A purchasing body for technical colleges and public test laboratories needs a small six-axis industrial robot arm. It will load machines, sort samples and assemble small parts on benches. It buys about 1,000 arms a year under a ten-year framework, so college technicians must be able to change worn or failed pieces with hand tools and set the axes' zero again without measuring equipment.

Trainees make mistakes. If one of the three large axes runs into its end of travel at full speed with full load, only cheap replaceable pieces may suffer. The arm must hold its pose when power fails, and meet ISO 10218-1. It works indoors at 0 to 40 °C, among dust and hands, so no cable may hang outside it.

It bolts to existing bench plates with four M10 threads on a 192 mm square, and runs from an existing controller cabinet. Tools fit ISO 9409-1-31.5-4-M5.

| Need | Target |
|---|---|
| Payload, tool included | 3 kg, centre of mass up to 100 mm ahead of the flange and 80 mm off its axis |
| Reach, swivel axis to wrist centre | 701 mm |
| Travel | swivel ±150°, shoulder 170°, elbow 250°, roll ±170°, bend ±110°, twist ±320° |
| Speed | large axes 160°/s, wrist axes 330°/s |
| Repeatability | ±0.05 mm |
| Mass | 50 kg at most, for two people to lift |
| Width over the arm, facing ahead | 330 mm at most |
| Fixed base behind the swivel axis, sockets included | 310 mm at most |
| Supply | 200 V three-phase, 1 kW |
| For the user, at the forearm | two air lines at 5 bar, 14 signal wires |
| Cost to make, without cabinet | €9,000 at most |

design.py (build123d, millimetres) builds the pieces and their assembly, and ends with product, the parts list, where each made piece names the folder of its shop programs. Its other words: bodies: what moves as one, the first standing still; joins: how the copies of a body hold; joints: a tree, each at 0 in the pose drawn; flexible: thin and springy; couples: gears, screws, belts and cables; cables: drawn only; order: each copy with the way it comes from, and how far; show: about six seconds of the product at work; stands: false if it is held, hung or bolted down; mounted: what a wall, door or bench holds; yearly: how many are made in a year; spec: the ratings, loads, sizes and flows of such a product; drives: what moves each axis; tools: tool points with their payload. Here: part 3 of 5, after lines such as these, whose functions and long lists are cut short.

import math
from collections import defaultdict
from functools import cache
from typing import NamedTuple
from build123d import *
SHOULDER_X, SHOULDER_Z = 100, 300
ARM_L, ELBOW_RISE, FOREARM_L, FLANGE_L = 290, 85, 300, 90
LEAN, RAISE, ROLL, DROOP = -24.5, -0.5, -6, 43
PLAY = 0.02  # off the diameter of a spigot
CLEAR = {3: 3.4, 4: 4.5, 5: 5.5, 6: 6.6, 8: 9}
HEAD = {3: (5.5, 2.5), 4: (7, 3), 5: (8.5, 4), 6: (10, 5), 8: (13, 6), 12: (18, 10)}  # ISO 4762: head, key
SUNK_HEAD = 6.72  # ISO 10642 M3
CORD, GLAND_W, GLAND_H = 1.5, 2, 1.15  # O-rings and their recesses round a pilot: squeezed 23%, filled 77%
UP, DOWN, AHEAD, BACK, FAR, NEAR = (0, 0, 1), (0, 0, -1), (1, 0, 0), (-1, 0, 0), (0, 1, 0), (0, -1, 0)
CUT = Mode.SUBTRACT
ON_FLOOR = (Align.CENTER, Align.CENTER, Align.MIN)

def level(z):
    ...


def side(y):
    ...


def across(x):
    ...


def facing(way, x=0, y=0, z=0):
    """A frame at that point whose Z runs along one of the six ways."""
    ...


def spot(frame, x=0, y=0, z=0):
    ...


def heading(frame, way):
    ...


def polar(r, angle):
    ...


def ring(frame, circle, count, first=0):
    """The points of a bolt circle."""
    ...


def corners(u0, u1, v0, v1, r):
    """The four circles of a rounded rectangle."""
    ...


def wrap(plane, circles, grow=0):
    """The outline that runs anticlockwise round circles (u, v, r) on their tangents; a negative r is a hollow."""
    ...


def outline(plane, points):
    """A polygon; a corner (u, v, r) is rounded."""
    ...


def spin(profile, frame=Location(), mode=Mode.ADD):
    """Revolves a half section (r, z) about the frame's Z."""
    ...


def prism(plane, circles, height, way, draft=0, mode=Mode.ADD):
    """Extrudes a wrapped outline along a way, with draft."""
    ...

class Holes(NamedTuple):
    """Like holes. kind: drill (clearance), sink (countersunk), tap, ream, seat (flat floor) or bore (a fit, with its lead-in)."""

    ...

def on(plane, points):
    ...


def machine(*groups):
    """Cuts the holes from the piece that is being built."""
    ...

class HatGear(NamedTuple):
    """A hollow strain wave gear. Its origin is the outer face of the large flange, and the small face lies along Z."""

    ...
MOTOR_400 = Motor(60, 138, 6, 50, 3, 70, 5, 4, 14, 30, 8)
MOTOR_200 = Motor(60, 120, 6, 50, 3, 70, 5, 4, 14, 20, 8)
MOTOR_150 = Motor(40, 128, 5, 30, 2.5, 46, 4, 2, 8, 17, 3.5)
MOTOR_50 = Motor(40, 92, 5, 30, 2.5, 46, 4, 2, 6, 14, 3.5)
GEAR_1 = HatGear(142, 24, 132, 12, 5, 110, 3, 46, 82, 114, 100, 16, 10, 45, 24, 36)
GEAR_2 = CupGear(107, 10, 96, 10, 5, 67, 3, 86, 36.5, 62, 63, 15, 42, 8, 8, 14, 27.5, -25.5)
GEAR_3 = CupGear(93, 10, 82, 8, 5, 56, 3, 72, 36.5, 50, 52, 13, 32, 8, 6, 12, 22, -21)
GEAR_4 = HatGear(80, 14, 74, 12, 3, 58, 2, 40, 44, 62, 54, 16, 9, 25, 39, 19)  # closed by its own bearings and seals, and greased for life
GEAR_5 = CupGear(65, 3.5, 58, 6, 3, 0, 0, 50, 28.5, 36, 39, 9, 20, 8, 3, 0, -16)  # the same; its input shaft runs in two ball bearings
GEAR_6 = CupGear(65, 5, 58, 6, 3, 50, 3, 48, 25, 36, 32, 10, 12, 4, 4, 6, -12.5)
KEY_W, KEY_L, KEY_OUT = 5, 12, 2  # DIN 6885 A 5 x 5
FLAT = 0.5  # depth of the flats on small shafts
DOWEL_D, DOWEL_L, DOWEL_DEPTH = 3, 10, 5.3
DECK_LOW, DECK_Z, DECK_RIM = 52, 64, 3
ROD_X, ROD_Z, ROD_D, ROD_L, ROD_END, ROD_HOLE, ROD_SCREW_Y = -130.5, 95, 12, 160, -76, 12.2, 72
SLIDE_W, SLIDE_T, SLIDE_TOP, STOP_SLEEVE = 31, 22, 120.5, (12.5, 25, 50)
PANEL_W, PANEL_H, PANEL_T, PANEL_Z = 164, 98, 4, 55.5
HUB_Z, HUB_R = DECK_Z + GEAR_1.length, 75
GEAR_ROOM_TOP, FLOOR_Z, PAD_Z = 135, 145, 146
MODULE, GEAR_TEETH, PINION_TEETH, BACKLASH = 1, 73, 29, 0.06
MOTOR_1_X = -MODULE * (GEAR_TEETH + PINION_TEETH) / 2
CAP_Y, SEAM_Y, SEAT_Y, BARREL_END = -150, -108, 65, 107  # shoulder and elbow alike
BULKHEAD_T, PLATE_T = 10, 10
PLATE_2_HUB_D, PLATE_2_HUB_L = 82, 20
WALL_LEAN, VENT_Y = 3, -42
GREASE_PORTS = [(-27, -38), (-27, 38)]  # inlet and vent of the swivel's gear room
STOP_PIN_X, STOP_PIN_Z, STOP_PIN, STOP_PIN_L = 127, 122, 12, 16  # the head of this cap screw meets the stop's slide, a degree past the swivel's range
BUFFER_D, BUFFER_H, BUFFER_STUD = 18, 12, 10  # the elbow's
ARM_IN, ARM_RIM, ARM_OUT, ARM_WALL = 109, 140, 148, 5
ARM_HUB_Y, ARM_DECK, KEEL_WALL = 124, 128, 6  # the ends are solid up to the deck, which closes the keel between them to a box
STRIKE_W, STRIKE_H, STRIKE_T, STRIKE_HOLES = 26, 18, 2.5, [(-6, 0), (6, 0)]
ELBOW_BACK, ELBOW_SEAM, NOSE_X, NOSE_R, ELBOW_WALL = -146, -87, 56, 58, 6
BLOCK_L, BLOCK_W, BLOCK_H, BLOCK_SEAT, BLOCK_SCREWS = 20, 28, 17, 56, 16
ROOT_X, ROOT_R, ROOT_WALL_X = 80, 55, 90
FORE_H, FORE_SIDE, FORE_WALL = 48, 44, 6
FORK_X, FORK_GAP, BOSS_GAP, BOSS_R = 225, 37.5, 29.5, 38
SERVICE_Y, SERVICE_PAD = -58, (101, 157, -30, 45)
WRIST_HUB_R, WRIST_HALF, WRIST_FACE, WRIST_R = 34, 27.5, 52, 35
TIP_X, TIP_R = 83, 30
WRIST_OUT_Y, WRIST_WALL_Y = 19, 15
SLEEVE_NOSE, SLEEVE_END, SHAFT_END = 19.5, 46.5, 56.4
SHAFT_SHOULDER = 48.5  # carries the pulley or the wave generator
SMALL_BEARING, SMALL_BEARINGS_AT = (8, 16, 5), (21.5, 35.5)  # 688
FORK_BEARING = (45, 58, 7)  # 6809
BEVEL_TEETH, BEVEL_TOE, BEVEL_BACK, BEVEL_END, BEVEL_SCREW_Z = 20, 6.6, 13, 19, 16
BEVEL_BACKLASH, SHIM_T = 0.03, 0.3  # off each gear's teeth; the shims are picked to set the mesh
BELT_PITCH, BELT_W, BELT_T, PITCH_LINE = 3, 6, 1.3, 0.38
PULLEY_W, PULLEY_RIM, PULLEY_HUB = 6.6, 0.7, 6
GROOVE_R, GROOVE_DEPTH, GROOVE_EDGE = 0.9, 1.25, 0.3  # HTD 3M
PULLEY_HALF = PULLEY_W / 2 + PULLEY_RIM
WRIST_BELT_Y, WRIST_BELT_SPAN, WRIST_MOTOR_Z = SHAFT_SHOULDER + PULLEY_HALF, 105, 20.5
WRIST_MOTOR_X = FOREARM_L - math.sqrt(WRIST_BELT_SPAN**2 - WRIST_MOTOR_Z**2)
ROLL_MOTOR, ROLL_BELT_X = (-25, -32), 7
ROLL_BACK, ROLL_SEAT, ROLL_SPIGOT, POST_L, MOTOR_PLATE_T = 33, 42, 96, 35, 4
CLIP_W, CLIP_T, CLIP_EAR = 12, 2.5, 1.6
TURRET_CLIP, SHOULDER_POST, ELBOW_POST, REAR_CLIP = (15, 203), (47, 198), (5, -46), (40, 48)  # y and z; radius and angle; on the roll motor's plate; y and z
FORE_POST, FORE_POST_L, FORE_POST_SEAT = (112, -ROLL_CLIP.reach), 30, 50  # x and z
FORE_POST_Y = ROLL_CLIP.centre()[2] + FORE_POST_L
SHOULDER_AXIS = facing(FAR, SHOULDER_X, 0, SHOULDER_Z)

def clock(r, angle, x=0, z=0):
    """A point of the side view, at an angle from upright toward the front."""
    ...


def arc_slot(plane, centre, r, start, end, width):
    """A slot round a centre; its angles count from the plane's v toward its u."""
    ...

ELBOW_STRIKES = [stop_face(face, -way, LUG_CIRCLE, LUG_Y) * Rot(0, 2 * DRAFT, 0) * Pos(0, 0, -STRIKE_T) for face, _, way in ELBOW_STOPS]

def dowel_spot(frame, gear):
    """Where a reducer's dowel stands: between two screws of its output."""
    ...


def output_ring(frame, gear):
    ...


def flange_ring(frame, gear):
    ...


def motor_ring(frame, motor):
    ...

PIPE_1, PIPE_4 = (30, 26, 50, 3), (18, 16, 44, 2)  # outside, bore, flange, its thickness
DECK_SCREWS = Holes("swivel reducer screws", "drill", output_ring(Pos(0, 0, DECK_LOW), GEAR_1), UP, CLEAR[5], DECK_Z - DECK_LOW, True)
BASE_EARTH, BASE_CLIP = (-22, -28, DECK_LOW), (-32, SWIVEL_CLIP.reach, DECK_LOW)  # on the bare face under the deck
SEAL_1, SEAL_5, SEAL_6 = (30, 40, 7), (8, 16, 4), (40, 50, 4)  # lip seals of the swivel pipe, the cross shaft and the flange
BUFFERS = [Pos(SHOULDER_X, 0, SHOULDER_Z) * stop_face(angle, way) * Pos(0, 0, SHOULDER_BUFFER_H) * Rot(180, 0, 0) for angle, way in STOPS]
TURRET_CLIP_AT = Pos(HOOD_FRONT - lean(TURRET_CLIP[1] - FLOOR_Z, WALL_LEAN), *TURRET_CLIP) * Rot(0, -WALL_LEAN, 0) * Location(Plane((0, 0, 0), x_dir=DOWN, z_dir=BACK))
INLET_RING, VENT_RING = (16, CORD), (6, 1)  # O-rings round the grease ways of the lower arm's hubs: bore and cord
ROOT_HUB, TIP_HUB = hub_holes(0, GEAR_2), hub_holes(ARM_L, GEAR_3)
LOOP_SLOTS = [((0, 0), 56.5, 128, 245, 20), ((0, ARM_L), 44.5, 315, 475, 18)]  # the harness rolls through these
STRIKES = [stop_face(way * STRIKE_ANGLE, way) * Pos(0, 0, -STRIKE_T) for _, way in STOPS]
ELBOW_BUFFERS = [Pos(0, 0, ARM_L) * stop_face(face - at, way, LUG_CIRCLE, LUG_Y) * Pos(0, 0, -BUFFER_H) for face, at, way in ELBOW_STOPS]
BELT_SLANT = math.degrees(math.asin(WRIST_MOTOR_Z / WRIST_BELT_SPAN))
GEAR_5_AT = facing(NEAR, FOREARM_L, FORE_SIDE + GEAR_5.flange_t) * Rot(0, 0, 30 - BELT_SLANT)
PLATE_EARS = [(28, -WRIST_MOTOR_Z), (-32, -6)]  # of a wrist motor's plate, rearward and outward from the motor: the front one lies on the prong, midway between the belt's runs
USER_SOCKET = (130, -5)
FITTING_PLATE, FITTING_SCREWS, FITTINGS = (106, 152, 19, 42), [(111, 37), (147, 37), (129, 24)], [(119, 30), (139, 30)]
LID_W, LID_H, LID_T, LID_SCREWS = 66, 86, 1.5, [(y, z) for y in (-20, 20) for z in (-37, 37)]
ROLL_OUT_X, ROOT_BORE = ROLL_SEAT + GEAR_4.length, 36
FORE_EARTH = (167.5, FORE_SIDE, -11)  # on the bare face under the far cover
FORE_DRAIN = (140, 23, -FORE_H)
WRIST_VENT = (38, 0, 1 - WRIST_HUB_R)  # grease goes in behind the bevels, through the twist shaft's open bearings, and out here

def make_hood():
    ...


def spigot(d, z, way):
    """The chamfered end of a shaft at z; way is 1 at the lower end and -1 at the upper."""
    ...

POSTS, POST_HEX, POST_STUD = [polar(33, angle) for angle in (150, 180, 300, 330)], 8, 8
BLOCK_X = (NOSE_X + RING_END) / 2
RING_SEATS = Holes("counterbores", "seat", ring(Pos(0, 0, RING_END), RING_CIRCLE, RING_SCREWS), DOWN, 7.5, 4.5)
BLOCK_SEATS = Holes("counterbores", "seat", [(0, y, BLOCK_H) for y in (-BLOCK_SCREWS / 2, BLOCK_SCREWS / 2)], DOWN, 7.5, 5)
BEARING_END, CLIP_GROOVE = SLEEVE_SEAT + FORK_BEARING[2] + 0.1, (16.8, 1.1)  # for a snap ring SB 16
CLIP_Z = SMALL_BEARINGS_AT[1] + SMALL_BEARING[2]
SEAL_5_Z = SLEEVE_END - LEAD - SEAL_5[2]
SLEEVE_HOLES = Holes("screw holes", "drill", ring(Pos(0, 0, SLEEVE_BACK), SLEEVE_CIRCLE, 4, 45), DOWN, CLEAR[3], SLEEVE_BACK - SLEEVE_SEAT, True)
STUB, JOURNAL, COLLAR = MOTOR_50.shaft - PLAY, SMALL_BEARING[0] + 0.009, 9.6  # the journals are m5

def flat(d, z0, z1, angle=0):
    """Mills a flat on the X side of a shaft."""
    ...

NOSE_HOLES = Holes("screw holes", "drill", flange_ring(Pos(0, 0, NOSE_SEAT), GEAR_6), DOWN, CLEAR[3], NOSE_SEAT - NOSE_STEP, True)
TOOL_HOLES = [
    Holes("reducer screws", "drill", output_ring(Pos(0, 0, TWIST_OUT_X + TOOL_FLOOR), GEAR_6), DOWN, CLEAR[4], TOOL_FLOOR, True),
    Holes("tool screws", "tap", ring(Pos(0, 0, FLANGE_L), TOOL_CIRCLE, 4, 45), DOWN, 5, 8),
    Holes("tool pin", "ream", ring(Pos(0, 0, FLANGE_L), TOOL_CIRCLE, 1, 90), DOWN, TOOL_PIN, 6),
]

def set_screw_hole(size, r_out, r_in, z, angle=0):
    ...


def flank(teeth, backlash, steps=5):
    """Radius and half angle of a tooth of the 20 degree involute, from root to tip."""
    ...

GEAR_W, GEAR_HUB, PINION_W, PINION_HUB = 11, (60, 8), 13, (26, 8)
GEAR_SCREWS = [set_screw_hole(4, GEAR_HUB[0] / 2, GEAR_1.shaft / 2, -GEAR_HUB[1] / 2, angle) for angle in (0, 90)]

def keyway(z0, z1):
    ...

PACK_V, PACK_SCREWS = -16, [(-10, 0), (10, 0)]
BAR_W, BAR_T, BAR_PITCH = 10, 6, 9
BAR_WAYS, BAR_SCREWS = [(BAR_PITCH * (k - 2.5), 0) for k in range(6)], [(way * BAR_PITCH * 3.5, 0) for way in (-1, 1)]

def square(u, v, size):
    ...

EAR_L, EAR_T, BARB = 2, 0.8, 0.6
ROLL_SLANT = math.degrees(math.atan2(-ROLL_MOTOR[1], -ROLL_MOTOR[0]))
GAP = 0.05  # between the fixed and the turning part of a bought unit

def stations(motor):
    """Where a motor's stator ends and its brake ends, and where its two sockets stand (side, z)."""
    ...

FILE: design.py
def key_z(motor):
    return motor.shaft_l - KEY_L / 2 - 3


def key_outline(tight=0):
    return [(0, z, (KEY_W - tight) / 2) for z in ((KEY_W - KEY_L) / 2, (KEY_L - KEY_W) / 2)]


def shaft_end(motor):
    return Holes("end screw", "tap", [(0, 0, motor.shaft_l)], DOWN, 4, 10)


@cache
def make_rotor(motor):
    """Shaft, magnets, brake disc and code disc."""
    end, brake, _ = stations(motor)
    r, magnets, disc = motor.shaft / 2 - PLAY / 2, 0.28 * motor.square - 0.5, 0.3 * motor.square
    with BuildPart() as rotor:
        spin([(0, brake - 4), (disc, brake - 4), (disc, brake - 3), (r, brake - 3), (r, end - 5.8), (disc, end - 5.8), (disc, end - 2), (r, end - 2), (r, end + 8.1), (magnets, end + 8.1),
              (magnets, -12.1), (r, -12.1), *spigot(2 * r, motor.shaft_l, -1), (0, motor.shaft_l)])
        if motor.shaft > 10:
            prism(across(motor.shaft / 2 + KEY_OUT - KEY_W).shift_origin((motor.shaft / 2 + KEY_OUT - KEY_W, 0, key_z(motor))), key_outline(0.02), KEY_W, AHEAD, mode=CUT)
            machine(shaft_end(motor))
        else:
            flat(motor.shaft, motor.pilot_h + 1, motor.shaft_l)
    return rotor.part


@cache
def make_key():
    with BuildPart() as key:
        prism(across(KEY_OUT - KEY_W), key_outline(), KEY_W, AHEAD)
    return key.part


def race(r, z, size, gap=0):
    """The vee of a crossed-roller bearing, upward along the section."""
    return [(r + gap, z - size - gap), (r + size + 2 * gap, z), (r + gap, z + size + gap)]


def cup_sizes(gear):
    """Start and end of the teeth, and the place and size of the output bearing's race."""
    start = 0 if gear.pilot else 3
    return start, start + gear.cup_d / 6, gear.length - gear.out_t / 2 - 1, (gear.out_t - 5) / 3

INPUT_BEARINGS_AT, INPUT_BOSS_R = (0, GEAR_5.length - GEAR_5.out_t - SMALL_BEARING[2]), 10.5  # of the bend reducer: one in its end wall, one in its output


def output_holes(gear):
    top = Pos(0, 0, gear.length)
    if isinstance(gear, HatGear):
        return [Holes("output screws", "tap", output_ring(top, gear), DOWN, 5 if gear.screw == 5 else 3, gear.thread_l), Holes("dowel", "seat", dowel_spot(top, gear), DOWN, DOWEL_D, DOWEL_L / 2)]
    screws = Holes("output screws", "tap", output_ring(top, gear), DOWN, gear.out_screw, gear.out_t - 1, True)
    vent = [Holes("grease vent", "drill", [spot(top, gear.vent)], DOWN, 4, gear.out_t, True)] * bool(gear.vent)
    return [screws, Holes("dowel", "seat", dowel_spot(top, gear), DOWN, DOWEL_D, DOWEL_L / 2), *vent]


def flange_holes(gear):
    return Holes("flange screws", "drill", flange_ring(Location(), gear), UP, CLEAR[gear.screw], gear.flange_t, True)


@cache
def make_cup_spline(gear):
    """The rigid ring, with the housing and the outer race."""
    start, end, z, size = cup_sizes(gear)
    body, cup, top, floor = (gear.body_d - PLAY) / 2, gear.cup_d / 2, gear.length - 3.5, gear.length - gear.out_t
    back = [(cup + 1, -gear.pilot_h), *spigot(gear.pilot - PLAY, -gear.pilot_h, 1), ((gear.pilot - PLAY) / 2, 0)]
    if not gear.pilot:
        seat, width = SMALL_BEARING[1] / 2, SMALL_BEARING[2]
        back = [(INPUT_BOSS_R, start - 0.5), (INPUT_BOSS_R, width + 1), (seat - 1, width + 1), (seat - 1, width), (seat, width), (seat, 0)]
    teeth = [(cup + 1, start), (cup + 0.1, start)] if gear.pilot else [(cup + 0.1, start - 0.5)]
    with BuildPart() as spline:
        spin([*back, (gear.flange_d / 2, 0), (gear.flange_d / 2, gear.flange_t), (body, gear.flange_t), *spigot(2 * body, top, -1), (gear.out_d / 2 + GAP, top), *race(gear.out_d / 2, z, size, GAP)[::-1],
              (gear.out_d / 2 + GAP, floor + 1.5), (cup + 2, floor + 1.5), (cup + 2, end), (cup + 0.1, end), *teeth[::-1]])
        machine(flange_holes(gear))
    return spline.part


@cache
def make_cup(gear):
    """The flexspline, with the inner race and the output flange."""
    start, end, z, size = cup_sizes(gear)
    cup, out, floor, bore = gear.cup_d / 2, (gear.out_d - PLAY) / 2, gear.length - gear.out_t, gear.out_bore / 2
    with BuildPart() as flexspline:
        spin([(cup - 1.2, start), (cup, start), (cup, end), (cup - 0.5, end + 1), (cup - 0.5, floor + 1), (out, floor + 1), *race(out, z, size), *spigot(2 * out, gear.length, -1), (bore, gear.length), (bore, floor),
              (cup - 1.2, floor)])
        if not gear.pilot:
            add(Pos(0, 0, INPUT_BEARINGS_AT[1]) * make_ring(SMALL_BEARING[1], 2 * INPUT_BOSS_R, SMALL_BEARING[2]))
            prism(level(floor), [(0, 0, SMALL_BEARING[1] / 2 - 1)], 0.5, UP, mode=CUT)
        machine(*output_holes(gear))
    return flexspline.part


def oval(d, z0, z1):
    """A wave generator's cam with its thin bearing."""
    with BuildSketch(level(z0)) as cam:
        Ellipse(d / 2, d / 2 - 0.8)
    extrude(cam.sketch, z1 - z0)


MOTOR_2_Z, MOTOR_3_Z, WEB = -PLATE_T - PLATE_2_HUB_L, -PLATE_T, 3  # motor faces, from their reducers


@cache
def make_keyed_wave(gear, motor, face):
    start, end, _, _ = cup_sizes(gear)
    tip = face + motor.shaft_l
    hub = face + key_z(motor) - KEY_L / 2 - 1
    with BuildPart() as wave:
        oval(gear.cup_d - 2.6, start, end)
        prism(level(hub), [(0, 0, 13)], tip + WEB - hub, UP)
        machine(Holes("shaft", "bore", [(0, 0, hub)], UP, motor.shaft, tip - hub), Holes("end screw", "drill", [(0, 0, tip)], UP, CLEAR[4], 20, True),
                Holes("room for its head", "seat", [(0, 0, tip + WEB)], UP, 8, 20, True),
                Holes("lightening", "drill", ring(Pos(0, 0, start), gear.cup_d / 2 + 9, 8), UP, gear.cup_d / 10, end - start, True))
        keyway(hub, tip)
    return wave.part


@cache
def make_bend_wave():
    """Its shaft is held between the two bearings, and has a shoulder for the pulley."""
    start, end, _, _ = cup_sizes(GEAR_5)
    tip, shoulder = (FORE_SIDE + GEAR_5.flange_t - y for y in (SHAFT_END, SHAFT_SHOULDER))
    (bore, _, width), (first, second) = SMALL_BEARING, INPUT_BEARINGS_AT
    with BuildPart() as wave:
        oval(GEAR_5.cup_d - 2.6, start, end)
        prism(level(start), [(0, 0, INPUT_BOSS_R + 0.5)], width + 1.5 - start, UP, mode=CUT)
        spin([(0, tip), *spigot(STUB, tip, 1), (STUB / 2, shoulder), (bore / 2, shoulder), (bore / 2, first + width), (COLLAR / 2, first + width), (COLLAR / 2, second), (bore / 2, second),
              (bore / 2, second + width - 0.5), (0, second + width - 0.5)])
        flat(MOTOR_50.shaft, tip, shoulder)
    return wave.part


TWIST_WEB = SHAFT_END + 0.3 - WRIST_FACE  # clear of the shaft's end, so that the end screw draws the hub onto the shoulder


@cache
def make_twist_wave():
    start, end, _, _ = cup_sizes(GEAR_6)
    hub = SHAFT_SHOULDER - WRIST_FACE
    with BuildPart() as socket:
        prism(level(hub), [(0, 0, MOTOR_50.shaft / 2)], TWIST_WEB - hub, UP)
        flat(MOTOR_50.shaft + 2 * PLAY, hub, TWIST_WEB)
    with BuildPart() as wave:
        oval(GEAR_6.cup_d - 2.6, start, end)
        prism(level(hub), [(0, 0, 7)], TWIST_WEB + WEB - hub, UP)
        add(socket.part, mode=CUT)
        machine(Holes("end screw", "drill", [(0, 0, TWIST_WEB)], UP, CLEAR[3], WEB, True))
    return wave.part


def hat_sizes(gear):
    """The race's radius, the end plates' thickness, and where the teeth start and end."""
    plate = gear.length / 9
    return gear.small_d / 2 - 1, plate, gear.length - plate - 2 - gear.hat_d / 7, gear.length - plate - 2


@cache
def make_hat(gear):
    """The flexspline, with the outer race, the large flange and its end plate."""
    r, plate, start, end = hat_sizes(gear)
    hat, bore, pilot = gear.hat_d / 2, gear.shaft / 2 + GAP, gear.pilot - PLAY
    with BuildPart() as flexspline:
        spin([(bore, -gear.pilot_h), *spigot(pilot, -gear.pilot_h, 1), (pilot / 2, 0), (gear.flange_d / 2, 0), (gear.flange_d / 2, gear.flange_t), (r + GAP, gear.flange_t),
              *race(r, (gear.flange_t + plate) / 2, gear.flange_t / 7, GAP)[::-1], (r + GAP, plate), (hat - 0.5, plate), (hat - 0.5, start - 1), (hat, start), (hat, end), (hat - 1.2, end),
              (hat - 1.2, plate - 1), (bore, plate - 1)])
        machine(flange_holes(gear))
    return flexspline.part


@cache
def make_hat_spline(gear):
    """The rigid ring, with the inner race and the small face."""
    r, plate, start, end = hat_sizes(gear)
    hat, bore, small = gear.hat_d / 2, gear.shaft / 2 + GAP, gear.small_d - PLAY
    with BuildPart() as spline:
        spin([(hat + 1.5, plate + 0.5), (r, plate + 0.5), *race(r, (gear.flange_t + plate) / 2, gear.flange_t / 7), (r, gear.flange_t + 0.5), (small / 2, gear.flange_t + 0.5), *spigot(small, gear.length, -1),
              (bore, gear.length), (bore, end + 2), (hat + 0.1, end + 2), (hat + 0.1, start), (hat + 1.5, start)])
        machine(*output_holes(gear))
    return spline.part


@cache
def make_hollow_wave(gear):
    _, _, start, end = hat_sizes(gear)
    with BuildPart() as wave:
        oval(gear.hat_d - 2.6, start, end)
        spin([(0, -gear.shaft_l), *spigot(gear.shaft - PLAY, -gear.shaft_l, 1), ((gear.shaft - PLAY) / 2, gear.length - 1), (0, gear.length - 1)])
        prism(level(-gear.shaft_l), [(0, 0, gear.bore / 2)], gear.shaft_l + gear.length, UP, mode=CUT)
        for angle in (0, -90):
            flat(gear.shaft, -gear.shaft_l, -gear.pilot_h - 1, angle)
    return wave.part


@cache
def make_screw(d, length):
    """ISO 4762."""
    head, key = HEAD[d]
    with BuildPart() as screw:
        spin([(0, -length), (0.38 * d, -length), (d / 2, 0.12 * d - length), (d / 2, 0), (head / 2, 0), (head / 2, 0.9 * d), (head / 2 - 0.08 * d, d), (0, d)])
        with BuildSketch(level(d)):
            RegularPolygon(key / 2, 6, major_radius=False)
        extrude(amount=-0.55 * d, mode=CUT)
    return screw.part


@cache
def make_sunk_screw(d, length):
    """ISO 10642."""
    with BuildPart() as screw:
        spin([(0, -length), (0.4 * d, -length), (d / 2, 0.1 * d - length), (d / 2, (d - SUNK_HEAD) / 2), (SUNK_HEAD / 2, 0), (0, 0)])
        with BuildSketch():
            RegularPolygon(d / 3, 6, major_radius=False)
        extrude(amount=-0.44 * d, mode=CUT)
    return screw.part


@cache
def make_set_screw(d, length):
    """ISO 4026."""
    with BuildPart() as screw:
        spin([(0, -length), (0.38 * d, -length), (d / 2, 0.12 * d - length), (d / 2, 0), (0, 0)])
        with BuildSketch():
            RegularPolygon(d / 4, 6, major_radius=False)
        extrude(amount=-0.52 * d, mode=CUT)
    return screw.part


@cache
def make_ring(bore, outside, height):
    """A washer, a spacer or one ring of a ball bearing."""
    with BuildPart() as piece:
        spin([(bore / 2, 0), (outside / 2, 0), (outside / 2, height), (bore / 2, height)])
    return piece.part


@cache
def make_bearing_ring(size, outer):
    bore, outside, width = size
    r, ball = bore / 2 + 1.3, (outside - bore) / 8
    groove = lambda gap: [(r + gap, 0), *race(r, width / 2, ball, gap), (r + gap, width)]
    with BuildPart() as bearing:
        spin([(outside / 2, 0), (outside / 2, width), *groove(GAP / 2)[::-1]] if outer else [(bore / 2, width), (bore / 2, 0), *groove(0)])
    return bearing.part


@cache
def make_lip_seal(size):
    """Its rubber case is 0.2 over its seat, and its lip 0.3 under its shaft."""
    shaft, outside, width = size[0] / 2 - 0.15, size[1] / 2 + 0.1, size[2]
    with BuildPart() as seal:
        spin([(outside, 0), (outside, width), (shaft + 1, width), (shaft, width / 3), (shaft, width / 6), (shaft + 1.5, width / 6), (shaft + 2, width - 1.2), (outside - 1.2, width - 1.2), (outside - 1.2, 0)])
    return seal.part


@cache
def make_o_ring(bore, cord):
    with BuildPart() as seal:
        Torus((bore + cord) / 2, cord / 2)
    return seal.part


SNAP_RING = (1.75, 1)  # its section


@cache
def make_circlip():
    """It has no lugs, and so touches only the bearing's outer ring."""
    with BuildPart() as clip:
        add(make_ring(CLIP_GROOVE[0] - 2 * SNAP_RING[0], CLIP_GROOVE[0], SNAP_RING[1]))
        with Locations((8, 0, 0)):
            Box(6, 4, 3, mode=CUT)
    return clip.part


@cache
def make_dowel():
    """A diamond pin: its upper half bears only across the radius, so that it doesn't fight the reducer's pilot."""
    with BuildPart() as dowel:
        foot, head = DOWEL_D / 2, (DOWEL_D - PLAY) / 2
        spin([(0, 0), (foot - 0.3, 0), (foot, 0.3), (foot, DOWEL_L / 2), (head, DOWEL_L / 2), (head, DOWEL_L - 0.3), (head - 0.3, DOWEL_L), (0, DOWEL_L)])
        for way in (-1, 1):
            relief = [(0.45, -1.6), (2, -1.6), (2, 1.6), (0.45, 1.6), (1.15, 0)]
            extrude(outline(level(DOWEL_L / 2), [(way * u, way * v) for u, v in relief]), DOWEL_L / 2, dir=UP, mode=CUT)
    return dowel.part


class Pulley(NamedTuple):
    """A stock HTD 3M pulley. The belt runs round z = 0, and a hub stands on the lower side."""

    teeth: int
    bore: float
    flanged: bool
    hub_d: float = 0

    @property
    def screw(self):
        if self.hub_d:
            return set_screw_hole(3, self.hub_d / 2, self.bore / 2, -PULLEY_HALF - PULLEY_HUB / 2)
        return set_screw_hole(3, pulley_r(self.teeth), self.bore / 2, 0)


# Each belt is guided by the flanges of its motor's pulley; the driven pulley is plain, so that the belt slides onto it from the side.
PULLEYS = {
    "Roll": (Pulley(25, MOTOR_150.shaft, True, 18), Pulley(40, GEAR_4.shaft, False, 35)),
    "Bend": (Pulley(22, MOTOR_50.shaft, True), Pulley(26, MOTOR_50.shaft, False)),
    "Twist": (Pulley(20, MOTOR_50.shaft, True), Pulley(28, MOTOR_50.shaft, False)),
}


def pulley_r(teeth):
    return teeth * BELT_PITCH / (2 * math.pi) - PITCH_LINE


@cache
def make_pulley(pulley):
    r = pulley_r(pulley.teeth)
    edge = math.degrees((GROOVE_R + GROOVE_EDGE + 0.04) / (r - GROOVE_EDGE))
    groove = [(r - GROOVE_EDGE, -edge, GROOVE_EDGE), (r - GROOVE_DEPTH + GROOVE_R, 0, -GROOVE_R), (r - GROOVE_EDGE, edge, GROOVE_EDGE)]
    teeth = [(*polar(centre, 360 * k / pulley.teeth + angle), radius) for k in range(pulley.teeth) for centre, angle, radius in groove]
    with BuildPart() as wheel:
        extrude(wrap(Plane.XY, teeth), PULLEY_W / 2 if pulley.flanged else PULLEY_HALF, both=True)
        for way in (UP, DOWN) * pulley.flanged:
            prism(level(way[2] * PULLEY_W / 2), [(0, 0, r + 2)], PULLEY_RIM, way)
        if pulley.hub_d:
            prism(level(-PULLEY_HALF), [(0, 0, pulley.hub_d / 2)], PULLEY_HUB, DOWN)
        machine(Holes("bore", "seat", [(0, 0, PULLEY_HALF)], DOWN, pulley.bore, 2 * PULLEY_HALF + PULLEY_HUB), pulley.screw)
    return wheel.part


BEVEL_R, BEVEL_HUB_R = MODULE * (BEVEL_TEETH / 2 + 0.7), 7
BEVEL_SCREW = set_screw_hole(3, BEVEL_HUB_R, MOTOR_50.shaft / 2, BEVEL_SCREW_Z)


@cache
def make_bevel_gear():
    """A mitre gear with its apex at the origin: the gaps run to the apex from the involute on the back cone."""
    pitch, bore, end = MODULE * BEVEL_TEETH / 2, MOTOR_50.shaft / 2, BEVEL_END - SHIM_T
    tip_z, virtual = 2 * pitch - BEVEL_R, BEVEL_TEETH * math.sqrt(2)
    side_of = [polar(r, 180 / virtual - a) for r, a in flank(virtual, BEVEL_BACKLASH, 4)]
    side_of.append((side_of[-1][0] + 0.4, side_of[-1][1] + 0.3))
    gap = [(u - MODULE * virtual / 2, v) for u, v in side_of]
    gap = [(u, -v) for u, v in gap] + gap[::-1]
    cones = [outline(Plane((pitch * f, 0, pitch * f), x_dir=(1, 0, -1), z_dir=(1, 0, 1)), [(u * f, v * f) for u, v in gap]) for f in (0.5, 1.4)]
    with BuildPart() as cutter:
        loft(cones, ruled=True)
    with BuildPart() as gear:
        spin([(bore, BEVEL_TOE), (BEVEL_TOE * BEVEL_R / tip_z, BEVEL_TOE), (BEVEL_R, tip_z), (BEVEL_R + 0.05, BEVEL_BACK), (BEVEL_HUB_R, BEVEL_BACK, 0.5), (BEVEL_HUB_R, end), (bore, end)])
        with PolarLocations(0, BEVEL_TEETH):
            add(cutter.part, mode=CUT)
        machine(BEVEL_SCREW)
    return gear.part


@cache
def make_belt(span, driver, driven):
    """From the motor's pulley at the origin to the driven one along X."""
    wheels = [(0, 0, pulley_r(driver.teeth)), (span, 0, pulley_r(driven.teeth))]
    with BuildPart() as belt:
        extrude(wrap(Plane.XY, wheels, BELT_T), BELT_W / 2, both=True)
        extrude(wrap(Plane.XY, wheels), BELT_W / 2, both=True, mode=CUT)
    return belt.part


@cache
def make_buffer(d, height):
    """The urethane is moulded onto a steel disc with a stud; both are drawn as one"""
    with BuildPart() as buffer:
        spin([(0, -BUFFER_STUD), (2.4, -BUFFER_STUD), (3, 0.6 - BUFFER_STUD), (3, 0), (d / 2, 0), (d / 2, height, 1.5), (0, height)])
    return buffer.part


@cache
def make_stop_rod():
    with BuildPart() as rod:
        spin([(0, 0), *spigot(ROD_D, 0, 1), *spigot(ROD_D, ROD_L, -1), (0, ROD_L)])
    return rod.part


POST_THREAD = Holes("screw", "tap", [(0, 0, POST_L)], DOWN, 4, 10)
FORE_POST_THREADS = [Holes("screw", "tap", [(0, 0, z)], way, 4, 10) for z, way in ((0, UP), (FORE_POST_L, DOWN))]


@cache
def make_clip_post():
    with BuildPart() as post:
        with BuildSketch():
            RegularPolygon(POST_HEX / 2, 6, major_radius=False)
        extrude(amount=FORE_POST_L)
        machine(*FORE_POST_THREADS)
    return post.part


@cache
def make_motor_post():
    with BuildPart() as post:
        with BuildSketch():
            RegularPolygon(POST_HEX / 2, 6, major_radius=False)
        extrude(amount=POST_L)
        prism(level(0), [(0, 0, 2)], POST_STUD, DOWN)
        machine(POST_THREAD)
    return post.part


GASKET_T = 3


@cache
def make_hood_gasket():
    """Foam tape along the hood's open edge, drawn at its free thickness."""
    way = Vector(*polar(1, WALL_LEAN), 0).rotate(Axis.X, 90)
    with BuildPart() as gasket:
        extrude([face for face in make_hood().faces() if (face.normal_at() - way).length < 1e-3], GASKET_T, dir=way)
    return gasket.part


LINER_T = 0.5


@cache
def make_slot_liner(slot):
    """Slide tape round the wall of a loop slot, on which the harness's sleeves run."""
    _, r, start, end, width = slot
    with BuildPart() as liner:
        extrude(arc_slot(side(0), (0, 0), r, start, end, width), ARM_DECK - ARM_IN, dir=FAR)
        extrude(arc_slot(side(0), (0, 0), r, start, end, width - 2 * LINER_T), ARM_DECK - ARM_IN, dir=FAR, mode=CUT)
    return liner.part


LINER_OUT = 1  # beyond each end of its pipe


@cache
def make_pipe_liner(bore, wall, length):
    with BuildPart() as liner:
        add(Pos(0, 0, -LINER_OUT) * make_ring(bore - 2 * wall, bore - 2 * PLAY, length + 2 * LINER_OUT))
    return liner.part


@cache
def make_harness_clip(clip):
    """Band and rubber lining are drawn as one"""
    _, y, z = clip.centre()
    with BuildPart() as band:
        extrude(wrap(across(0), [(y, z, z)]), CLIP_W / 2, both=True)
        prism(level(0), corners(-CLIP_W / 2, CLIP_W / 2, -CLIP_W / 2, y, 2), CLIP_EAR, UP)
        extrude(wrap(across(0), [(y, z, clip.bore / 2)]), CLIP_W / 2, both=True, mode=CUT)
        machine(Holes("screw hole", "drill", [(0, 0, 0)], UP, CLEAR[4], CLIP_EAR, True))
    return band.part


BAR_THREADS = Holes("terminals", "tap", on(level(BAR_T), BAR_WAYS), DOWN, 4, BAR_T, True)


@cache
def make_earth_bar():
    with BuildPart() as bar:
        Box(8 * BAR_PITCH, BAR_W, BAR_T, align=ON_FLOOR)
        machine(BAR_THREADS, Holes("screw holes", "drill", on(level(0), BAR_SCREWS), UP, CLEAR[4], BAR_T, True))
    return bar.part


@cache
def make_blanking_plug():
    with BuildPart() as plug:
        spin([(0, -5), (5, -5), (5, 0), (9, 0), (9, 3, 1.5), (0, 3)])
        with BuildSketch(level(3)):
            RegularPolygon(2.5, 6, major_radius=False)
        extrude(amount=-3, mode=CUT)
    return plug.part


BARB_L, USER_SHANK, SOCKET_BACK = 10, 12, 14


@cache
def make_air_fitting():
    with BuildPart() as fitting:
        with BuildSketch():
            RegularPolygon(4, 6, major_radius=False)
        extrude(amount=4)
        spin([(0, -BARB_L), (1.5, -BARB_L), (1.5, -4), (2.5, -4), (2.5, 0), (3.8, 0), (3.8, 7), (0, 7)])
        spin([(0, -BARB_L), (1, -BARB_L), (1, 2), (2, 2), (2, 7), (0, 7)], mode=CUT)
    return fitting.part


@cache
def make_user_socket():
    with BuildPart() as socket:
        spin([(0, -USER_SHANK), (10, -USER_SHANK), (10, 0), (20, 0), (20, 4, 1), (17, 4), (17, 15, 2.5), (7, 15), (7, 14), (0, 14)])
    return socket.part


@cache
def make_panel_socket(shell):
    half, r = shell.flange / 2, shell.thread / 2
    with BuildPart() as socket:
        prism(level(0), corners(-half, half, -half, half, 4), 3, UP)
        spin([(0, -SOCKET_BACK), (shell.back / 2, -SOCKET_BACK), (shell.back / 2, 0), (r, 0), (r, 20), (r - 2.4, 20), (r - 2.4, 8), (0, 8)])
        with Locations((0, r - 3, 14)):
            Box(3, 3, 12)
        machine(Holes("screw holes", "drill", on(level(0), square(0, 0, shell.holes)), UP, CLEAR[3], 3, True))
    return socket.part


@cache
def make_coupler(coupler):
    """Plug and socket are drawn as one. A flange lies on the plate, and a sprung ear at each end catches under it"""
    half, end = coupler.width / 2, coupler.length / 2
    ear = [(end, -9), (end + EAR_L, -9), (end + EAR_L, -4), (end + EAR_L + BARB, -LID_T), (end + EAR_L, -LID_T), (end + EAR_L, -0.3), (end + EAR_L - EAR_T, -0.3), (end + EAR_L - EAR_T, -8), (end, -8)]
    with BuildPart() as housing:
        prism(level(-coupler.inside), corners(-half, half, -end, end, 0.5), coupler.inside + coupler.outside, UP)
        prism(level(0), corners(-half, half, -end - EAR_L - 1.5, end + EAR_L + 1.5, 0.5), 1.5, UP)
        for way in (-1, 1):
            extrude(outline(across(0), [(way * v, z) for v, z in ear]), half - 1.5, both=True)
    return housing.part


PACK_W, PACK_T, PACK_H = 38, 20, 62  # round two A cells, 17 x 50.5
PACK_THREADS = Holes("screws", "tap", on(level(0), PACK_SCREWS), UP, 3, 5)


@cache
def make_battery_pack():
    with BuildPart() as pack:
        prism(level(0), corners(-PACK_W / 2, PACK_W / 2, -PACK_T / 2, PACK_T / 2, 6), PACK_H, UP)
        machine(PACK_THREADS)
    return pack.part


# ================================================================ Assembly: every copy's place, its body and its turn in the order
BASE = TURRET = Location()
ARM = Pos(SHOULDER_X, 0, SHOULDER_Z) * Rot(0, LEAN, 0)
ELBOW = ARM * Pos(0, 0, ARM_L) * Rot(0, -RAISE, 0)
FORE = ELBOW * Pos(0, 0, ELBOW_RISE) * Rot(ROLL, 0, 0)
WRIST = FORE * Pos(FOREARM_L, 0, 0) * Rot(0, DROOP, 0)
FLIP = Rot(180, 0, 0)
SPRING_WASHER, TAG_T = 0.9, 0.8  # DIN 127 B4, pressed flat

places, bodies, joins, benches = defaultdict(list), defaultdict(list), [], [[]]


def copy_of(name, body, place):
    places[name].append(place)
    bodies[body].append(f"{name}-{len(places[name])}")
    return bodies[body][-1]


def step(copies, frame, way, travel):
    benches[-1].append({"put": copies, "from": heading(frame, way), "travel": travel} if benches[-1] else {"put": copies})


def fit(name, body, *at, way=UP, travel=40):
    """Puts in copies of a piece; way is where they come from, in the piece's own frame."""
    copies = [copy_of(name, body, place) for place in at]
    step(copies, at[0], way, travel)
    return copies if len(at) > 1 else copies[0]


def fit_unit(frame, parts, way=UP, travel=60):
    """Puts in the parts (name, body) of one bought unit together."""
    copies = [copy_of(name, body, frame) for name, body in parts]
    step(copies, frame, way, travel)
    return copies


def aside():
    benches.append([])


def bring(name, frame, way=UP, travel=0, path=()):
    """Ends what was built aside, and puts it in as one: along a way, or by a path of moves that lead out from its place."""
    steps = benches.pop()
    benches[-1].append({"group": name, "steps": steps})
    if path:
        benches[-1].append({"put": [f"@{name}"], "path": [heading(frame, move) for move in path]})
    else:
        step([f"@{name}"], frame, way, travel)


def screw(size, length, body, frame, points, way=UP, reach=0, lock=False):
    """Cap screws whose heads bear at the points and stand toward the way."""
    return fit(f"Screw M{size}x{length}" + " with thread lock" * lock, body, *[frame * Location(Plane(p, z_dir=way)) for p in points], travel=length + 2 + reach)


def set_screw(size, length, body, frame, hole, shaft):
    out = -Vector(hole.way)
    return fit(f"Set screw M{size}x{length} with thread lock", body, frame * Location(Plane(out * (shaft / 2 - FLAT + length) + Vector(0, 0, hole.at[0][2]), z_dir=out)), travel=length + 8)


def grease_plugs(body, *at):
    fit("Set screw M6x8 with thread sealant", body, *at, travel=10)


def press(first, second):
    joins.append([first, second, "press"])


def bond(first, second):
    joins.append([first, second, "glue"])


def o_ring(body, frame, bore, cord=CORD):
    """Greased into its recess, under the mouth that the frame stands on."""
    return fit(f"O-ring {bore}x{cord}", body, frame * Pos(0, 0, -cord * GLAND_H / CORD / 2), travel=5)


def fasten_small_motor(body, frame):
    ears = motor_ring(Pos(0, 0, -MOTOR_50.flange - SPRING_WASHER), MOTOR_50)
    fit("Spring washer M4", body, *[frame * Pos(p) for p in ears], way=DOWN, travel=5)
    screw(4, 10, body, frame, ears, DOWN)


def earth_screws(body, frame, length, points=((0, 0),), tags=1):
    """Ring terminals on bare metal, one for each wire, under a spring washer."""
    for k, name in enumerate(["Earth tag"] * tags + ["Spring washer M4"]):
        fit(name, body, *[frame * Pos(u, v, k * TAG_T) for u, v in points], travel=5)
    screw(4, length, body, frame, on(level(tags * TAG_T + SPRING_WASHER), points))


def fit_clip(name, body, frame, way=UP, travel=10):
    """The lines are wiped dry and taped where it grips them."""
    fit(f"{name} clip", body, frame, way=way, travel=travel)
    screw(4, 8, body, frame, [(0, 0, CLIP_EAR)])


def fit_strike(body, frame):
    fit("Strike plate", body, frame, travel=10)
    fit("Countersunk screw M3x8", body, *[frame * Pos(u, v, STRIKE_T) for u, v in STRIKE_HOLES], travel=10)


def fit_guard(joint, body, frame, gear, opening, spline):
    """The opening, at that angle from upright, lies where the loop never comes."""
    joins.append([fit(f"{joint} loop guard", body, frame * Pos(0, 0, gear.flange_t + gear.screw) * Rot(0, 0, opening - 90), travel=25), spline, "clamp"])


def fit_motor(watts, body, rotor, frame):
    return fit_unit(frame, [(f"Stator {watts} W", body), (f"Brake {watts} W", body), (f"Encoder {watts} W", body), (f"Rotor {watts} W", rotor)], DOWN)


def fit_keyed_motor(watts, motor, body, rotor, frame):
    copies = fit_motor(watts, body, rotor, frame)
    press(fit("Key", rotor, frame * Pos(motor.shaft / 2, 0, key_z(motor)), way=AHEAD, travel=10), copies[-1])
    return copies


def fit_reducer(joint, frame, spline, flex, wave, way=UP, travel=60):
    return fit_unit(frame, [(f"{joint} circular spline", spline), (f"{joint} flexspline", flex), (f"{joint} wave generator", wave)], way, travel)


def fit_dowel(body, frame, gear, into):
    """Pressed into the bare link on an anvil, by a punch that stops on the seat. Its head slides into the reducer, whose bearing takes no pressing force."""
    press(fit("Diamond pin", body, frame * Pos(dowel_spot(Pos(0, 0, gear.length + DOWEL_DEPTH), gear)[0]) * FLIP, travel=12), into)


def fit_pulley(name, pulley, body, frame, way=UP):
    copy = fit(name, body, frame, way=way, travel=18)
    set_screw(3, 5, body, frame, pulley.screw, pulley.bore)
    return copy


def wind(name, body, frame, how="wound"):
    """Lays a soft piece in its place. A belt is hung on its motor's pulley while the motor is still loose."""
    copy = copy_of(name, body, frame)
    benches[-1].append({"put": [copy], "in_place": how})
    return copy


def fit_sleeve(shaft_body, frame, turn):
    """A bevel shaft in its two bearings and its sleeve, built aside."""
    aside()
    sleeve = fit("Bevel sleeve", "wrist", frame)
    aside()
    shaft = fit("Bevel shaft", shaft_body, frame * turn)
    for z, way in zip(SMALL_BEARINGS_AT, (DOWN, UP)):
        inner, outer = fit_unit(frame * Pos(0, 0, z), [("Shaft bearing inner ring", shaft_body), ("Shaft bearing outer ring", "wrist")], way, 25)
        press(inner, shaft)
    bring(f"{shaft_body} with bearings", frame, UP, 45)
    joins.append([fit("Circlip", "wrist", frame * Pos(0, 0, CLIP_Z), travel=16), sleeve, "snap"])
    fit("Shim", shaft_body, frame * Pos(0, 0, BEVEL_END - SHIM_T), way=DOWN, travel=16)
    gear = fit("Bevel gear", shaft_body, frame * turn, way=DOWN, travel=16)
    set_screw(3, 4, shaft_body, frame * turn, BEVEL_SCREW, MOTOR_50.shaft)
    return sleeve, gear


# ---------------------------------------------------------------- Swivel
GEAR_1_AT = Pos(0, 0, HUB_Z) * FLIP
base = fit("Base", "base", BASE)
fit_dowel("base", GEAR_1_AT, GEAR_1, base)
pipe_1 = fit("Swivel pipe", "base", Pos(0, 0, DECK_Z - PIPE_1[3]), travel=75)
bond(pipe_1, base)
bond(fit("Swivel pipe liner", "base", Pos(0, 0, DECK_Z - PIPE_1[3]), travel=95), pipe_1)
o_ring("base", Pos(0, 0, DECK_Z), PIPE_1[2])  # closes the foot of the gear room, which reaches down between the pipe and the hollow shaft
earth_screws("base", facing(DOWN, *BASE_EARTH), 8)
STOP_AT = facing(NEAR, ROD_X, 0, ROD_Z)
fit("Stop slide", "base", STOP_AT * Pos(0, 0, -SLIDE_T / 2), way=FAR, travel=40)
for z in (SLIDE_T / 2, -SLIDE_T / 2 - STOP_SLEEVE[2]):
    fit("Stop sleeve", "base", STOP_AT * Pos(0, 0, z), way=FAR, travel=40)
fit("Stop rod", "base", facing(FAR, ROD_X, ROD_END, ROD_Z), travel=ROD_L + 5)
fit("Set screw M4x6 with thread lock", "base", Pos(ROD_X, ROD_SCREW_Y, ROD_Z + ROD_D / 2 + 6), travel=10)
MOTOR_1_AT = Pos(MOTOR_1_X, 0, PAD_Z) * FLIP
aside()
turret = fit("Turret", "turret", TURRET)
press(fit("Swivel seal", "turret", Pos(0, 0, GEAR_ROOM_TOP), way=DOWN), turret)
o_ring("turret", GEAR_1_AT, GEAR_1.pilot)
aside()
spline_1, flex_1, wave_1 = fit_reducer("Swivel", GEAR_1_AT, "base", "turret", "swivel input")
GEAR_AT = Pos(0, 0, HUB_Z + GEAR_1.pilot_h + 1.5 + GEAR_HUB[1])
gear_1 = fit("Swivel gear", "swivel input", GEAR_AT, travel=25)
for hole in GEAR_SCREWS:
    set_screw(4, 6, "swivel input", GEAR_AT, hole, GEAR_1.shaft)
bring("swivel reducer", TURRET, DOWN, 40)
screw(5, 35, "turret", GEAR_1_AT, flange_holes(GEAR_1).floors)
screw(STOP_PIN, STOP_PIN_L, "turret", TURRET, [(STOP_PIN_X, 0, STOP_PIN_Z)], DOWN, lock=True)
bring("turret", TURRET, UP, 95)
screw(5, 20, "base", BASE, DECK_SCREWS.at, DOWN)
o_ring("turret", MOTOR_1_AT * FLIP, MOTOR_400.pilot)
aside()
stator_1, _, _, rotor_1 = fit_keyed_motor(400, MOTOR_400, "turret", "swivel rotor", MOTOR_1_AT)
PINION_AT = MOTOR_1_AT * Pos(0, 0, 4 + PINION_HUB[1])
pinion_1 = fit("Swivel pinion", "swivel rotor", PINION_AT, travel=30)
fit("Set screw M4x6 with thread lock", "swivel rotor", PINION_AT * facing(BACK, -MOTOR_400.shaft / 2 - 6 + PLAY / 2, 0, -PINION_HUB[1] / 2), travel=10)
bring("swivel motor", TURRET, UP, 40)
screw(5, 14, "turret", MOTOR_1_AT, motor_ring(Pos(0, 0, -MOTOR_400.flange), MOTOR_400), DOWN, lock=True)  # the lock also seals the two holes over the gear room
grease_plugs("turret", *[Pos(x, y, FLOOR_Z) for x, y in GREASE_PORTS])

# ---------------------------------------------------------------- Shoulder
GEAR_2_AT = SHOULDER_AXIS * Pos(0, 0, SEAT_Y + PLATE_T)
MOTOR_2_AT = GEAR_2_AT * Pos(0, 0, MOTOR_2_Z) * Rot(0, 0, 90)
OUT_2_AT = ARM * facing(FAR, y=SEAT_Y + PLATE_T)
OUT_3_AT = ARM * facing(FAR, 0, SEAT_Y + PLATE_T, ARM_L)
SHOULDER_POST_AT = Location(Plane(on(side(SEAT_Y - BULKHEAD_T), [clock(*SHOULDER_POST, SHOULDER_X, SHOULDER_Z)])[0], x_dir=BACK, z_dir=NEAR))
fit("Motor post", "turret", SHOULDER_POST_AT, travel=POST_STUD + 2)
aside()
fit("Shoulder motor plate", "turret", SHOULDER_AXIS * Pos(0, 0, SEAT_Y))
o_ring("turret", GEAR_2_AT, GEAR_2.pilot)
o_ring("turret", MOTOR_2_AT * FLIP, MOTOR_400.pilot)
bring("shoulder motor plate", SHOULDER_AXIS, UP, 70)
spline_2, flex_2, wave_2 = copy_of("Shoulder circular spline", "turret", GEAR_2_AT), copy_of("Shoulder flexspline", "lower arm", OUT_2_AT), copy_of("Shoulder wave generator", "shoulder rotor", GEAR_2_AT * Rot(0, 0, 90))
step([spline_2, flex_2, wave_2], GEAR_2_AT, UP, 60)
screw(5, 30, "turret", GEAR_2_AT, flange_holes(GEAR_2).floors)
fit_guard("Shoulder", "turret", GEAR_2_AT, GEAR_2, 70, spline_2)
aside()
stator_2, _, _, rotor_2 = fit_keyed_motor(400, MOTOR_400, "turret", "shoulder rotor", MOTOR_2_AT)
bring("shoulder motor", MOTOR_2_AT, DOWN, 195)
screw(5, 14, "turret", MOTOR_2_AT, motor_ring(Pos(0, 0, -MOTOR_400.flange), MOTOR_400), DOWN)
screw(4, 12, "shoulder rotor", MOTOR_2_AT, [(0, 0, MOTOR_400.shaft_l + WEB)], lock=True)
for frame in BUFFERS:
    fit("Shoulder buffer", "turret", frame, travel=BUFFER_STUD + 2)
aside()
arm = fit("Lower arm", "lower arm", ARM)
fit_dowel("lower arm", OUT_2_AT, GEAR_2, arm)
fit_dowel("lower arm", OUT_3_AT, GEAR_3, arm)
for frame in STRIKES:
    fit_strike("lower arm", ARM * frame)
for frame in ELBOW_BUFFERS:
    fit("Buffer", "lower arm", ARM * frame, travel=BUFFER_STUD + 2)

for name, ((x, z), *_), (_, inner) in zip(("Shoulder", "Elbow"), LOOP_SLOTS, (ROOT_HUB, TIP_HUB)):
    bond(wind(f"{name} slot liner", "lower arm", ARM * Pos(x, ARM_IN, z)), arm)
    for seat, size in zip(inner[2:], (INLET_RING, VENT_RING)):
        press(o_ring("lower arm", ARM * facing(NEAR, *seat.at[0]), *size), arm)
bring("lower arm", ARM, FAR, 50)
screw(8, 25, "lower arm", ARM, ROOT_HUB[0][1].at, FAR)

# ---------------------------------------------------------------- Elbow and roll
GEAR_3_AT = ELBOW * facing(FAR, y=SEAT_Y + PLATE_T)
MOTOR_3_AT = GEAR_3_AT * Pos(0, 0, MOTOR_3_Z) * Rot(0, 0, 180)
aside()
elbow = fit("Elbow housing", "elbow", ELBOW)
for frame in ELBOW_STRIKES:
    fit_strike("elbow", ELBOW * frame)
aside()
fit("Elbow motor plate", "elbow", GEAR_3_AT * Pos(0, 0, -PLATE_T))
o_ring("elbow", GEAR_3_AT, GEAR_3.pilot)
o_ring("elbow", MOTOR_3_AT * FLIP, MOTOR_200.pilot)
bring("elbow motor plate", GEAR_3_AT, UP, 50)
spline_3, flex_3, wave_3 = copy_of("Elbow circular spline", "elbow", GEAR_3_AT), copy_of("Elbow flexspline", "lower arm", OUT_3_AT), copy_of("Elbow wave generator", "elbow rotor", GEAR_3_AT * Rot(0, 0, 180))
step([spline_3, flex_3, wave_3], GEAR_3_AT, UP, 45)
screw(5, 30, "elbow", GEAR_3_AT, flange_holes(GEAR_3).floors)
fit_guard("Elbow", "elbow", GEAR_3_AT, GEAR_3, 220, spline_3)
aside()
stator_3, _, _, rotor_3 = fit_keyed_motor(200, MOTOR_200, "elbow", "elbow rotor", MOTOR_3_AT)
bring("elbow motor", MOTOR_3_AT, DOWN, 200)
screw(5, 14, "elbow", MOTOR_3_AT, motor_ring(Pos(0, 0, -MOTOR_200.flange), MOTOR_200), DOWN)
screw(4, 12, "elbow rotor", MOTOR_3_AT, [(0, 0, MOTOR_200.shaft_l + WEB)], lock=True)
bring("elbow", ELBOW, NEAR, 50)
screw(6, 20, "lower arm", ARM, TIP_HUB[0][1].at, FAR)
grease_plugs("lower arm", *[ARM * facing(FAR, *p) for outer, _ in (ROOT_HUB, TIP_HUB) for p in outer[2].at])

ROLL_AXIS = ELBOW * facing(AHEAD, z=ELBOW_RISE)
GEAR_4_AT, OUT_4_AT = ROLL_AXIS * Pos(0, 0, ROLL_SEAT), FORE * facing(AHEAD, ROLL_SEAT)
ROLL_PLATE_AT = ROLL_AXIS * Pos(0, 0, ROLL_BACK - POST_L - MOTOR_PLATE_T)
MOTOR_4_AT = ROLL_PLATE_AT * Pos(ROLL_MOTOR) * Rot(0, 0, -90)
aside()  # the whole roll drive is built, belted and tensioned on the bench
fit("Roll housing", "elbow", ROLL_AXIS)
spline_4, flex_4, wave_4 = copy_of("Roll circular spline", "forearm", OUT_4_AT), copy_of("Roll flexspline", "elbow", GEAR_4_AT), copy_of("Roll wave generator", "roll input", GEAR_4_AT)
step([spline_4, flex_4, wave_4], GEAR_4_AT, UP, 65)
screw(3, 20, "elbow", GEAR_4_AT, flange_holes(GEAR_4).floors)
ROLL_PULLEY_AT = ROLL_AXIS * Pos(0, 0, ROLL_BELT_X) * FLIP
pulley_4 = fit_pulley("Roll pulley", PULLEYS["Roll"][1], "roll input", ROLL_PULLEY_AT)
fit("Motor post", "elbow", *[ROLL_AXIS * Pos(u, v, ROLL_BACK) * FLIP for u, v in POSTS], travel=POST_STUD + 2)
aside()
fit("Roll motor plate", "elbow", ROLL_PLATE_AT)
stator_4, _, _, rotor_4 = fit_motor(150, "elbow", "roll rotor", MOTOR_4_AT)
fasten_small_motor("elbow", MOTOR_4_AT)
drive_4 = fit_pulley("Roll motor pulley", PULLEYS["Roll"][0], "roll rotor", MOTOR_4_AT * Pos(0, 0, ROLL_BELT_X - ROLL_BACK + POST_L + MOTOR_PLATE_T))
belt_4 = wind("Roll belt", "elbow", ROLL_AXIS * Pos(*ROLL_MOTOR, ROLL_BELT_X) * Rot(0, 0, ROLL_SLANT))
ELBOW_POST_AT = ROLL_PLATE_AT * Pos(ELBOW_POST) * FLIP
fit("Motor post", "elbow", ELBOW_POST_AT, travel=POST_STUD + 2)
bring("roll motor", ROLL_AXIS, DOWN, 25)
fit("Washer M4", "elbow", *[ROLL_PLATE_AT * Pos(u, v, -0.8) for u, v in POSTS], way=DOWN, travel=5)
screw(4, 12, "elbow", ROLL_PLATE_AT, on(level(-0.8), POSTS), DOWN)
bring("roll drive", ROLL_AXIS, path=[(0, 0, NOSE_X - ROLL_BACK + 1), (*polar(21, ROLL_SLANT), 0), (0, 0, 175)])  # its motor passes the nose off centre
screw(4, 25, "elbow", ROLL_AXIS, RING_SEATS.floors)
BLOCK_AT = ELBOW * Pos(BLOCK_X, 0, ELBOW_RISE + BLOCK_SEAT)
fit("Zero block", "elbow", BLOCK_AT, travel=10)
screw(4, 20, "elbow", BLOCK_AT, BLOCK_SEATS.floors)

# ---------------------------------------------------------------- Forearm and wrist
ROLL_PIPE_AT = FORE * facing(BACK, ROLL_OUT_X + PIPE_4[3])
aside()
forearm = fit("Forearm", "forearm", FORE)
fit_dowel("forearm", OUT_4_AT, GEAR_4, forearm)  # the anvil passes the fork and the hatch, and backs the root wall
pipe_4 = fit("Roll pipe", "forearm", ROLL_PIPE_AT, travel=10)
bond(pipe_4, forearm)
bond(fit("Roll pipe liner", "forearm", ROLL_PIPE_AT, travel=90), pipe_4)
bring("forearm", FORE, AHEAD, 90)
screw(3, 16, "forearm", FORE, output_ring(facing(AHEAD, ROOT_WALL_X), GEAR_4), AHEAD, FORK_X - ROOT_WALL_X)
# The forearm is wired while its windows and its hatch are open. The upper half of the harness comes with its clip on, and is fed back through the roll pipe.
# The air tubes and the user's wires are drawn out through their holes, joined outside, and pushed back.
FORE_POST_AT = FORE * facing(NEAR, FORE_POST[0], FORE_POST_Y, FORE_POST[1])
FORE_EARTH_AT, SERVICE_AT = FORE * facing(FAR, *FORE_EARTH), FORE * facing(NEAR, y=SERVICE_Y)
aside()
fit("Clip post", "forearm", FORE_POST_AT)
fit_clip("Roll", "forearm", FORE_POST_AT * Pos(0, 0, FORE_POST_L))
bring("forearm clip", FORE, path=[(0, -FORE_POST_L / 2, 0), (FORK_X - FORE_POST[0] + 15, 0, 0)])
screw(4, 20, "forearm", FORE, on(side(FORE_POST_SEAT), [FORE_POST]), FAR)
earth_screws("forearm", FORE_EARTH_AT, 8)
grease_plugs("forearm", FORE * facing(DOWN, *FORE_DRAIN) * Pos(0, 0, 1))
fit("User socket", "forearm", SERVICE_AT * Pos(USER_SOCKET), travel=15)
aside()
fit("Air plate", "forearm", SERVICE_AT)
fit("Air fitting", "forearm", *[SERVICE_AT * Pos(u, v, PANEL_T) for u, v in FITTINGS], travel=12)
bring("air plate", SERVICE_AT, UP, 20)
screw(3, 10, "forearm", SERVICE_AT, on(level(PANEL_T), FITTING_SCREWS))
LID_AT = FORE * facing(AHEAD, FORK_X)
fit("Fork lid", "forearm", LID_AT, way=FAR, travel=95)
screw(3, 6, "forearm", LID_AT, on(level(LID_T), LID_SCREWS))
BEND_AT, OUT_5_AT = FORE * GEAR_5_AT, WRIST * facing(NEAR, y=FORE_SIDE + GEAR_5.flange_t)
aside()  # the faces of the wrist body are closed with liquid gasket
wrist = fit("Wrist body", "wrist", WRIST)
fit_dowel("wrist", OUT_5_AT, GEAR_5, wrist)
grease_plugs("wrist", WRIST * facing(BACK, -WRIST_HUB_R))
grease_plugs("wrist", WRIST * facing(DOWN, *WRIST_VENT))
bring("wrist body", WRIST, AHEAD, 100)
spline_5, flex_5, wave_5 = copy_of("Bend circular spline", "forearm", BEND_AT), copy_of("Bend flexspline", "wrist", OUT_5_AT), copy_of("Bend wave generator", "bend input", BEND_AT)
input_bearings = [copy_of(f"Bend input bearing {race_of} ring", body, BEND_AT * Pos(0, 0, z))
                  for z, housing in zip(INPUT_BEARINGS_AT, ("forearm", "wrist")) for race_of, body in (("inner", "bend input"), ("outer", housing))]
step([spline_5, flex_5, wave_5, *input_bearings], BEND_AT, DOWN, 40)
screw(3, 10, "forearm", BEND_AT, flange_holes(GEAR_5).at, DOWN)
screw(3, 10, "wrist", WRIST, output_ring(facing(NEAR, y=WRIST_WALL_Y), GEAR_5), NEAR)
CROSS_AT, TWIST_AT = WRIST * facing(NEAR), WRIST * facing(AHEAD)
cross_sleeve, bevel_5 = fit_sleeve("cross shaft", CROSS_AT, Location())
inner, outer = fit_unit(CROSS_AT * Pos(0, 0, BEARING_END - FORK_BEARING[2]), [("Fork bearing inner ring", "wrist"), ("Fork bearing outer ring", "forearm")], DOWN, 30)
press(inner, cross_sleeve)
press(fit("Cross shaft seal", "wrist", CROSS_AT * Pos(0, 0, SEAL_5_Z), travel=16), cross_sleeve)
bond(outer, forearm)
bring("cross shaft", CROSS_AT, UP, 45)
screw(3, 16, "wrist", CROSS_AT, SLEEVE_HOLES.at)
_, bevel_6 = fit_sleeve("twist input", TWIST_AT, Rot(0, 0, 180 / BEVEL_TEETH))
bring("twist shaft", TWIST_AT, UP, 50)
screw(3, 16, "wrist", TWIST_AT, SLEEVE_HOLES.at)
GEAR_6_AT = TWIST_AT * Pos(0, 0, WRIST_FACE)
spline_6, flex_6, wave_6 = copy_of("Twist circular spline", "wrist", GEAR_6_AT), copy_of("Twist flexspline", "flange", GEAR_6_AT), copy_of("Twist wave generator", "twist input", GEAR_6_AT * Rot(0, 0, 180 / BEVEL_TEETH))
step([spline_6, flex_6, wave_6], GEAR_6_AT, UP, 15)
screw(3, 8, "twist input", GEAR_6_AT, [(0, 0, TWIST_WEB + WEB)], reach=10, lock=True)  # goes in through the output's bore, and holds the wave generator on its flat and shoulder
nose = fit("Wrist nose", "wrist", TWIST_AT, travel=30)
screw(3, 16, "wrist", TWIST_AT, NOSE_HOLES.at)
press(fit("Flange seal", "wrist", TWIST_AT * Pos(0, 0, TIP_X - SEAL_6[2]), travel=8), nose)
aside()
flange = fit("Tool flange", "flange", TWIST_AT)
fit_dowel("flange", GEAR_6_AT, GEAR_6, flange)
bring("tool flange", TWIST_AT, UP, 15)
screw(4, 10, "flange", TWIST_AT, TOOL_HOLES[0].at, lock=True)

# Each wrist motor is plugged outside its window, on the slack of its two leads, and goes in tail first with its belt.
WRIST_MOTORS, wrist_drives = {}, {}
for name, way, shaft, shaft_at in (("Bend", FAR, "bend input", BEND_AT * Pos(0, 0, FORE_SIDE + GEAR_5.flange_t) * FLIP), ("Twist", NEAR, "cross shaft", CROSS_AT)):
    plate_at = FORE * facing(way, WRIST_MOTOR_X, way[1] * FORE_SIDE, way[1] * WRIST_MOTOR_Z) * Rot(0, 0, 180)
    to_belt, axis = Pos(0, 0, WRIST_BELT_Y - FORE_SIDE), name.lower()
    driven = fit_pulley(f"{name} pulley", PULLEYS[name][1], shaft, shaft_at * Pos(0, 0, WRIST_BELT_Y))
    aside()
    fit("Wrist motor plate", "forearm", plate_at)
    stator, _, _, rotor = fit_motor(50, "forearm", f"{axis} rotor", plate_at)
    fasten_small_motor("forearm", plate_at)
    drive = fit_pulley(f"{name} motor pulley", PULLEYS[name][0], f"{axis} rotor", plate_at * to_belt)
    belt = wind(f"{name} belt", "forearm", plate_at * to_belt * Rot(0, 0, 180 + BELT_SLANT))
    bring(f"{axis} motor", plate_at, UP, 110)
    screw(3, 10, "forearm", plate_at, on(level(MOTOR_PLATE_T), PLATE_EARS))
    WRIST_MOTORS[axis], wrist_drives[axis] = plate_at, (stator, rotor, drive, driven, belt)

# ---------------------------------------------------------------- Wiring and covers
# The harness comes in two made-up halves that meet at the elbow's couplers. The lower half is drawn in here, before the covers, with its contacts crimped;
# the contacts then click into their housings, and come out again with a release tool when a half or the roll belt is changed. Foam pads the edges of the two slots.
PACKING_Y, PACKING_W = SEAT_Y - 2, 8
BASE_CLIP_AT, SHOULDER_CLIP_AT, ELBOW_CLIP_AT = facing(DOWN, *BASE_CLIP), SHOULDER_POST_AT * Pos(0, 0, POST_L), ELBOW_POST_AT * Pos(0, 0, POST_L)
REAR_CLIP_AT = ELBOW * Location(Plane((ELBOW_SEAM, *REAR_CLIP), x_dir=DOWN, z_dir=BACK))
fit_clip("Swivel", "base", BASE_CLIP_AT)
fit_clip("Swivel", "turret", TURRET_CLIP_AT)
fit_clip("Arm", "turret", SHOULDER_CLIP_AT, AHEAD, 88)  # through the window in the turret's back wall
fit_clip("Arm", "elbow", ELBOW_CLIP_AT)
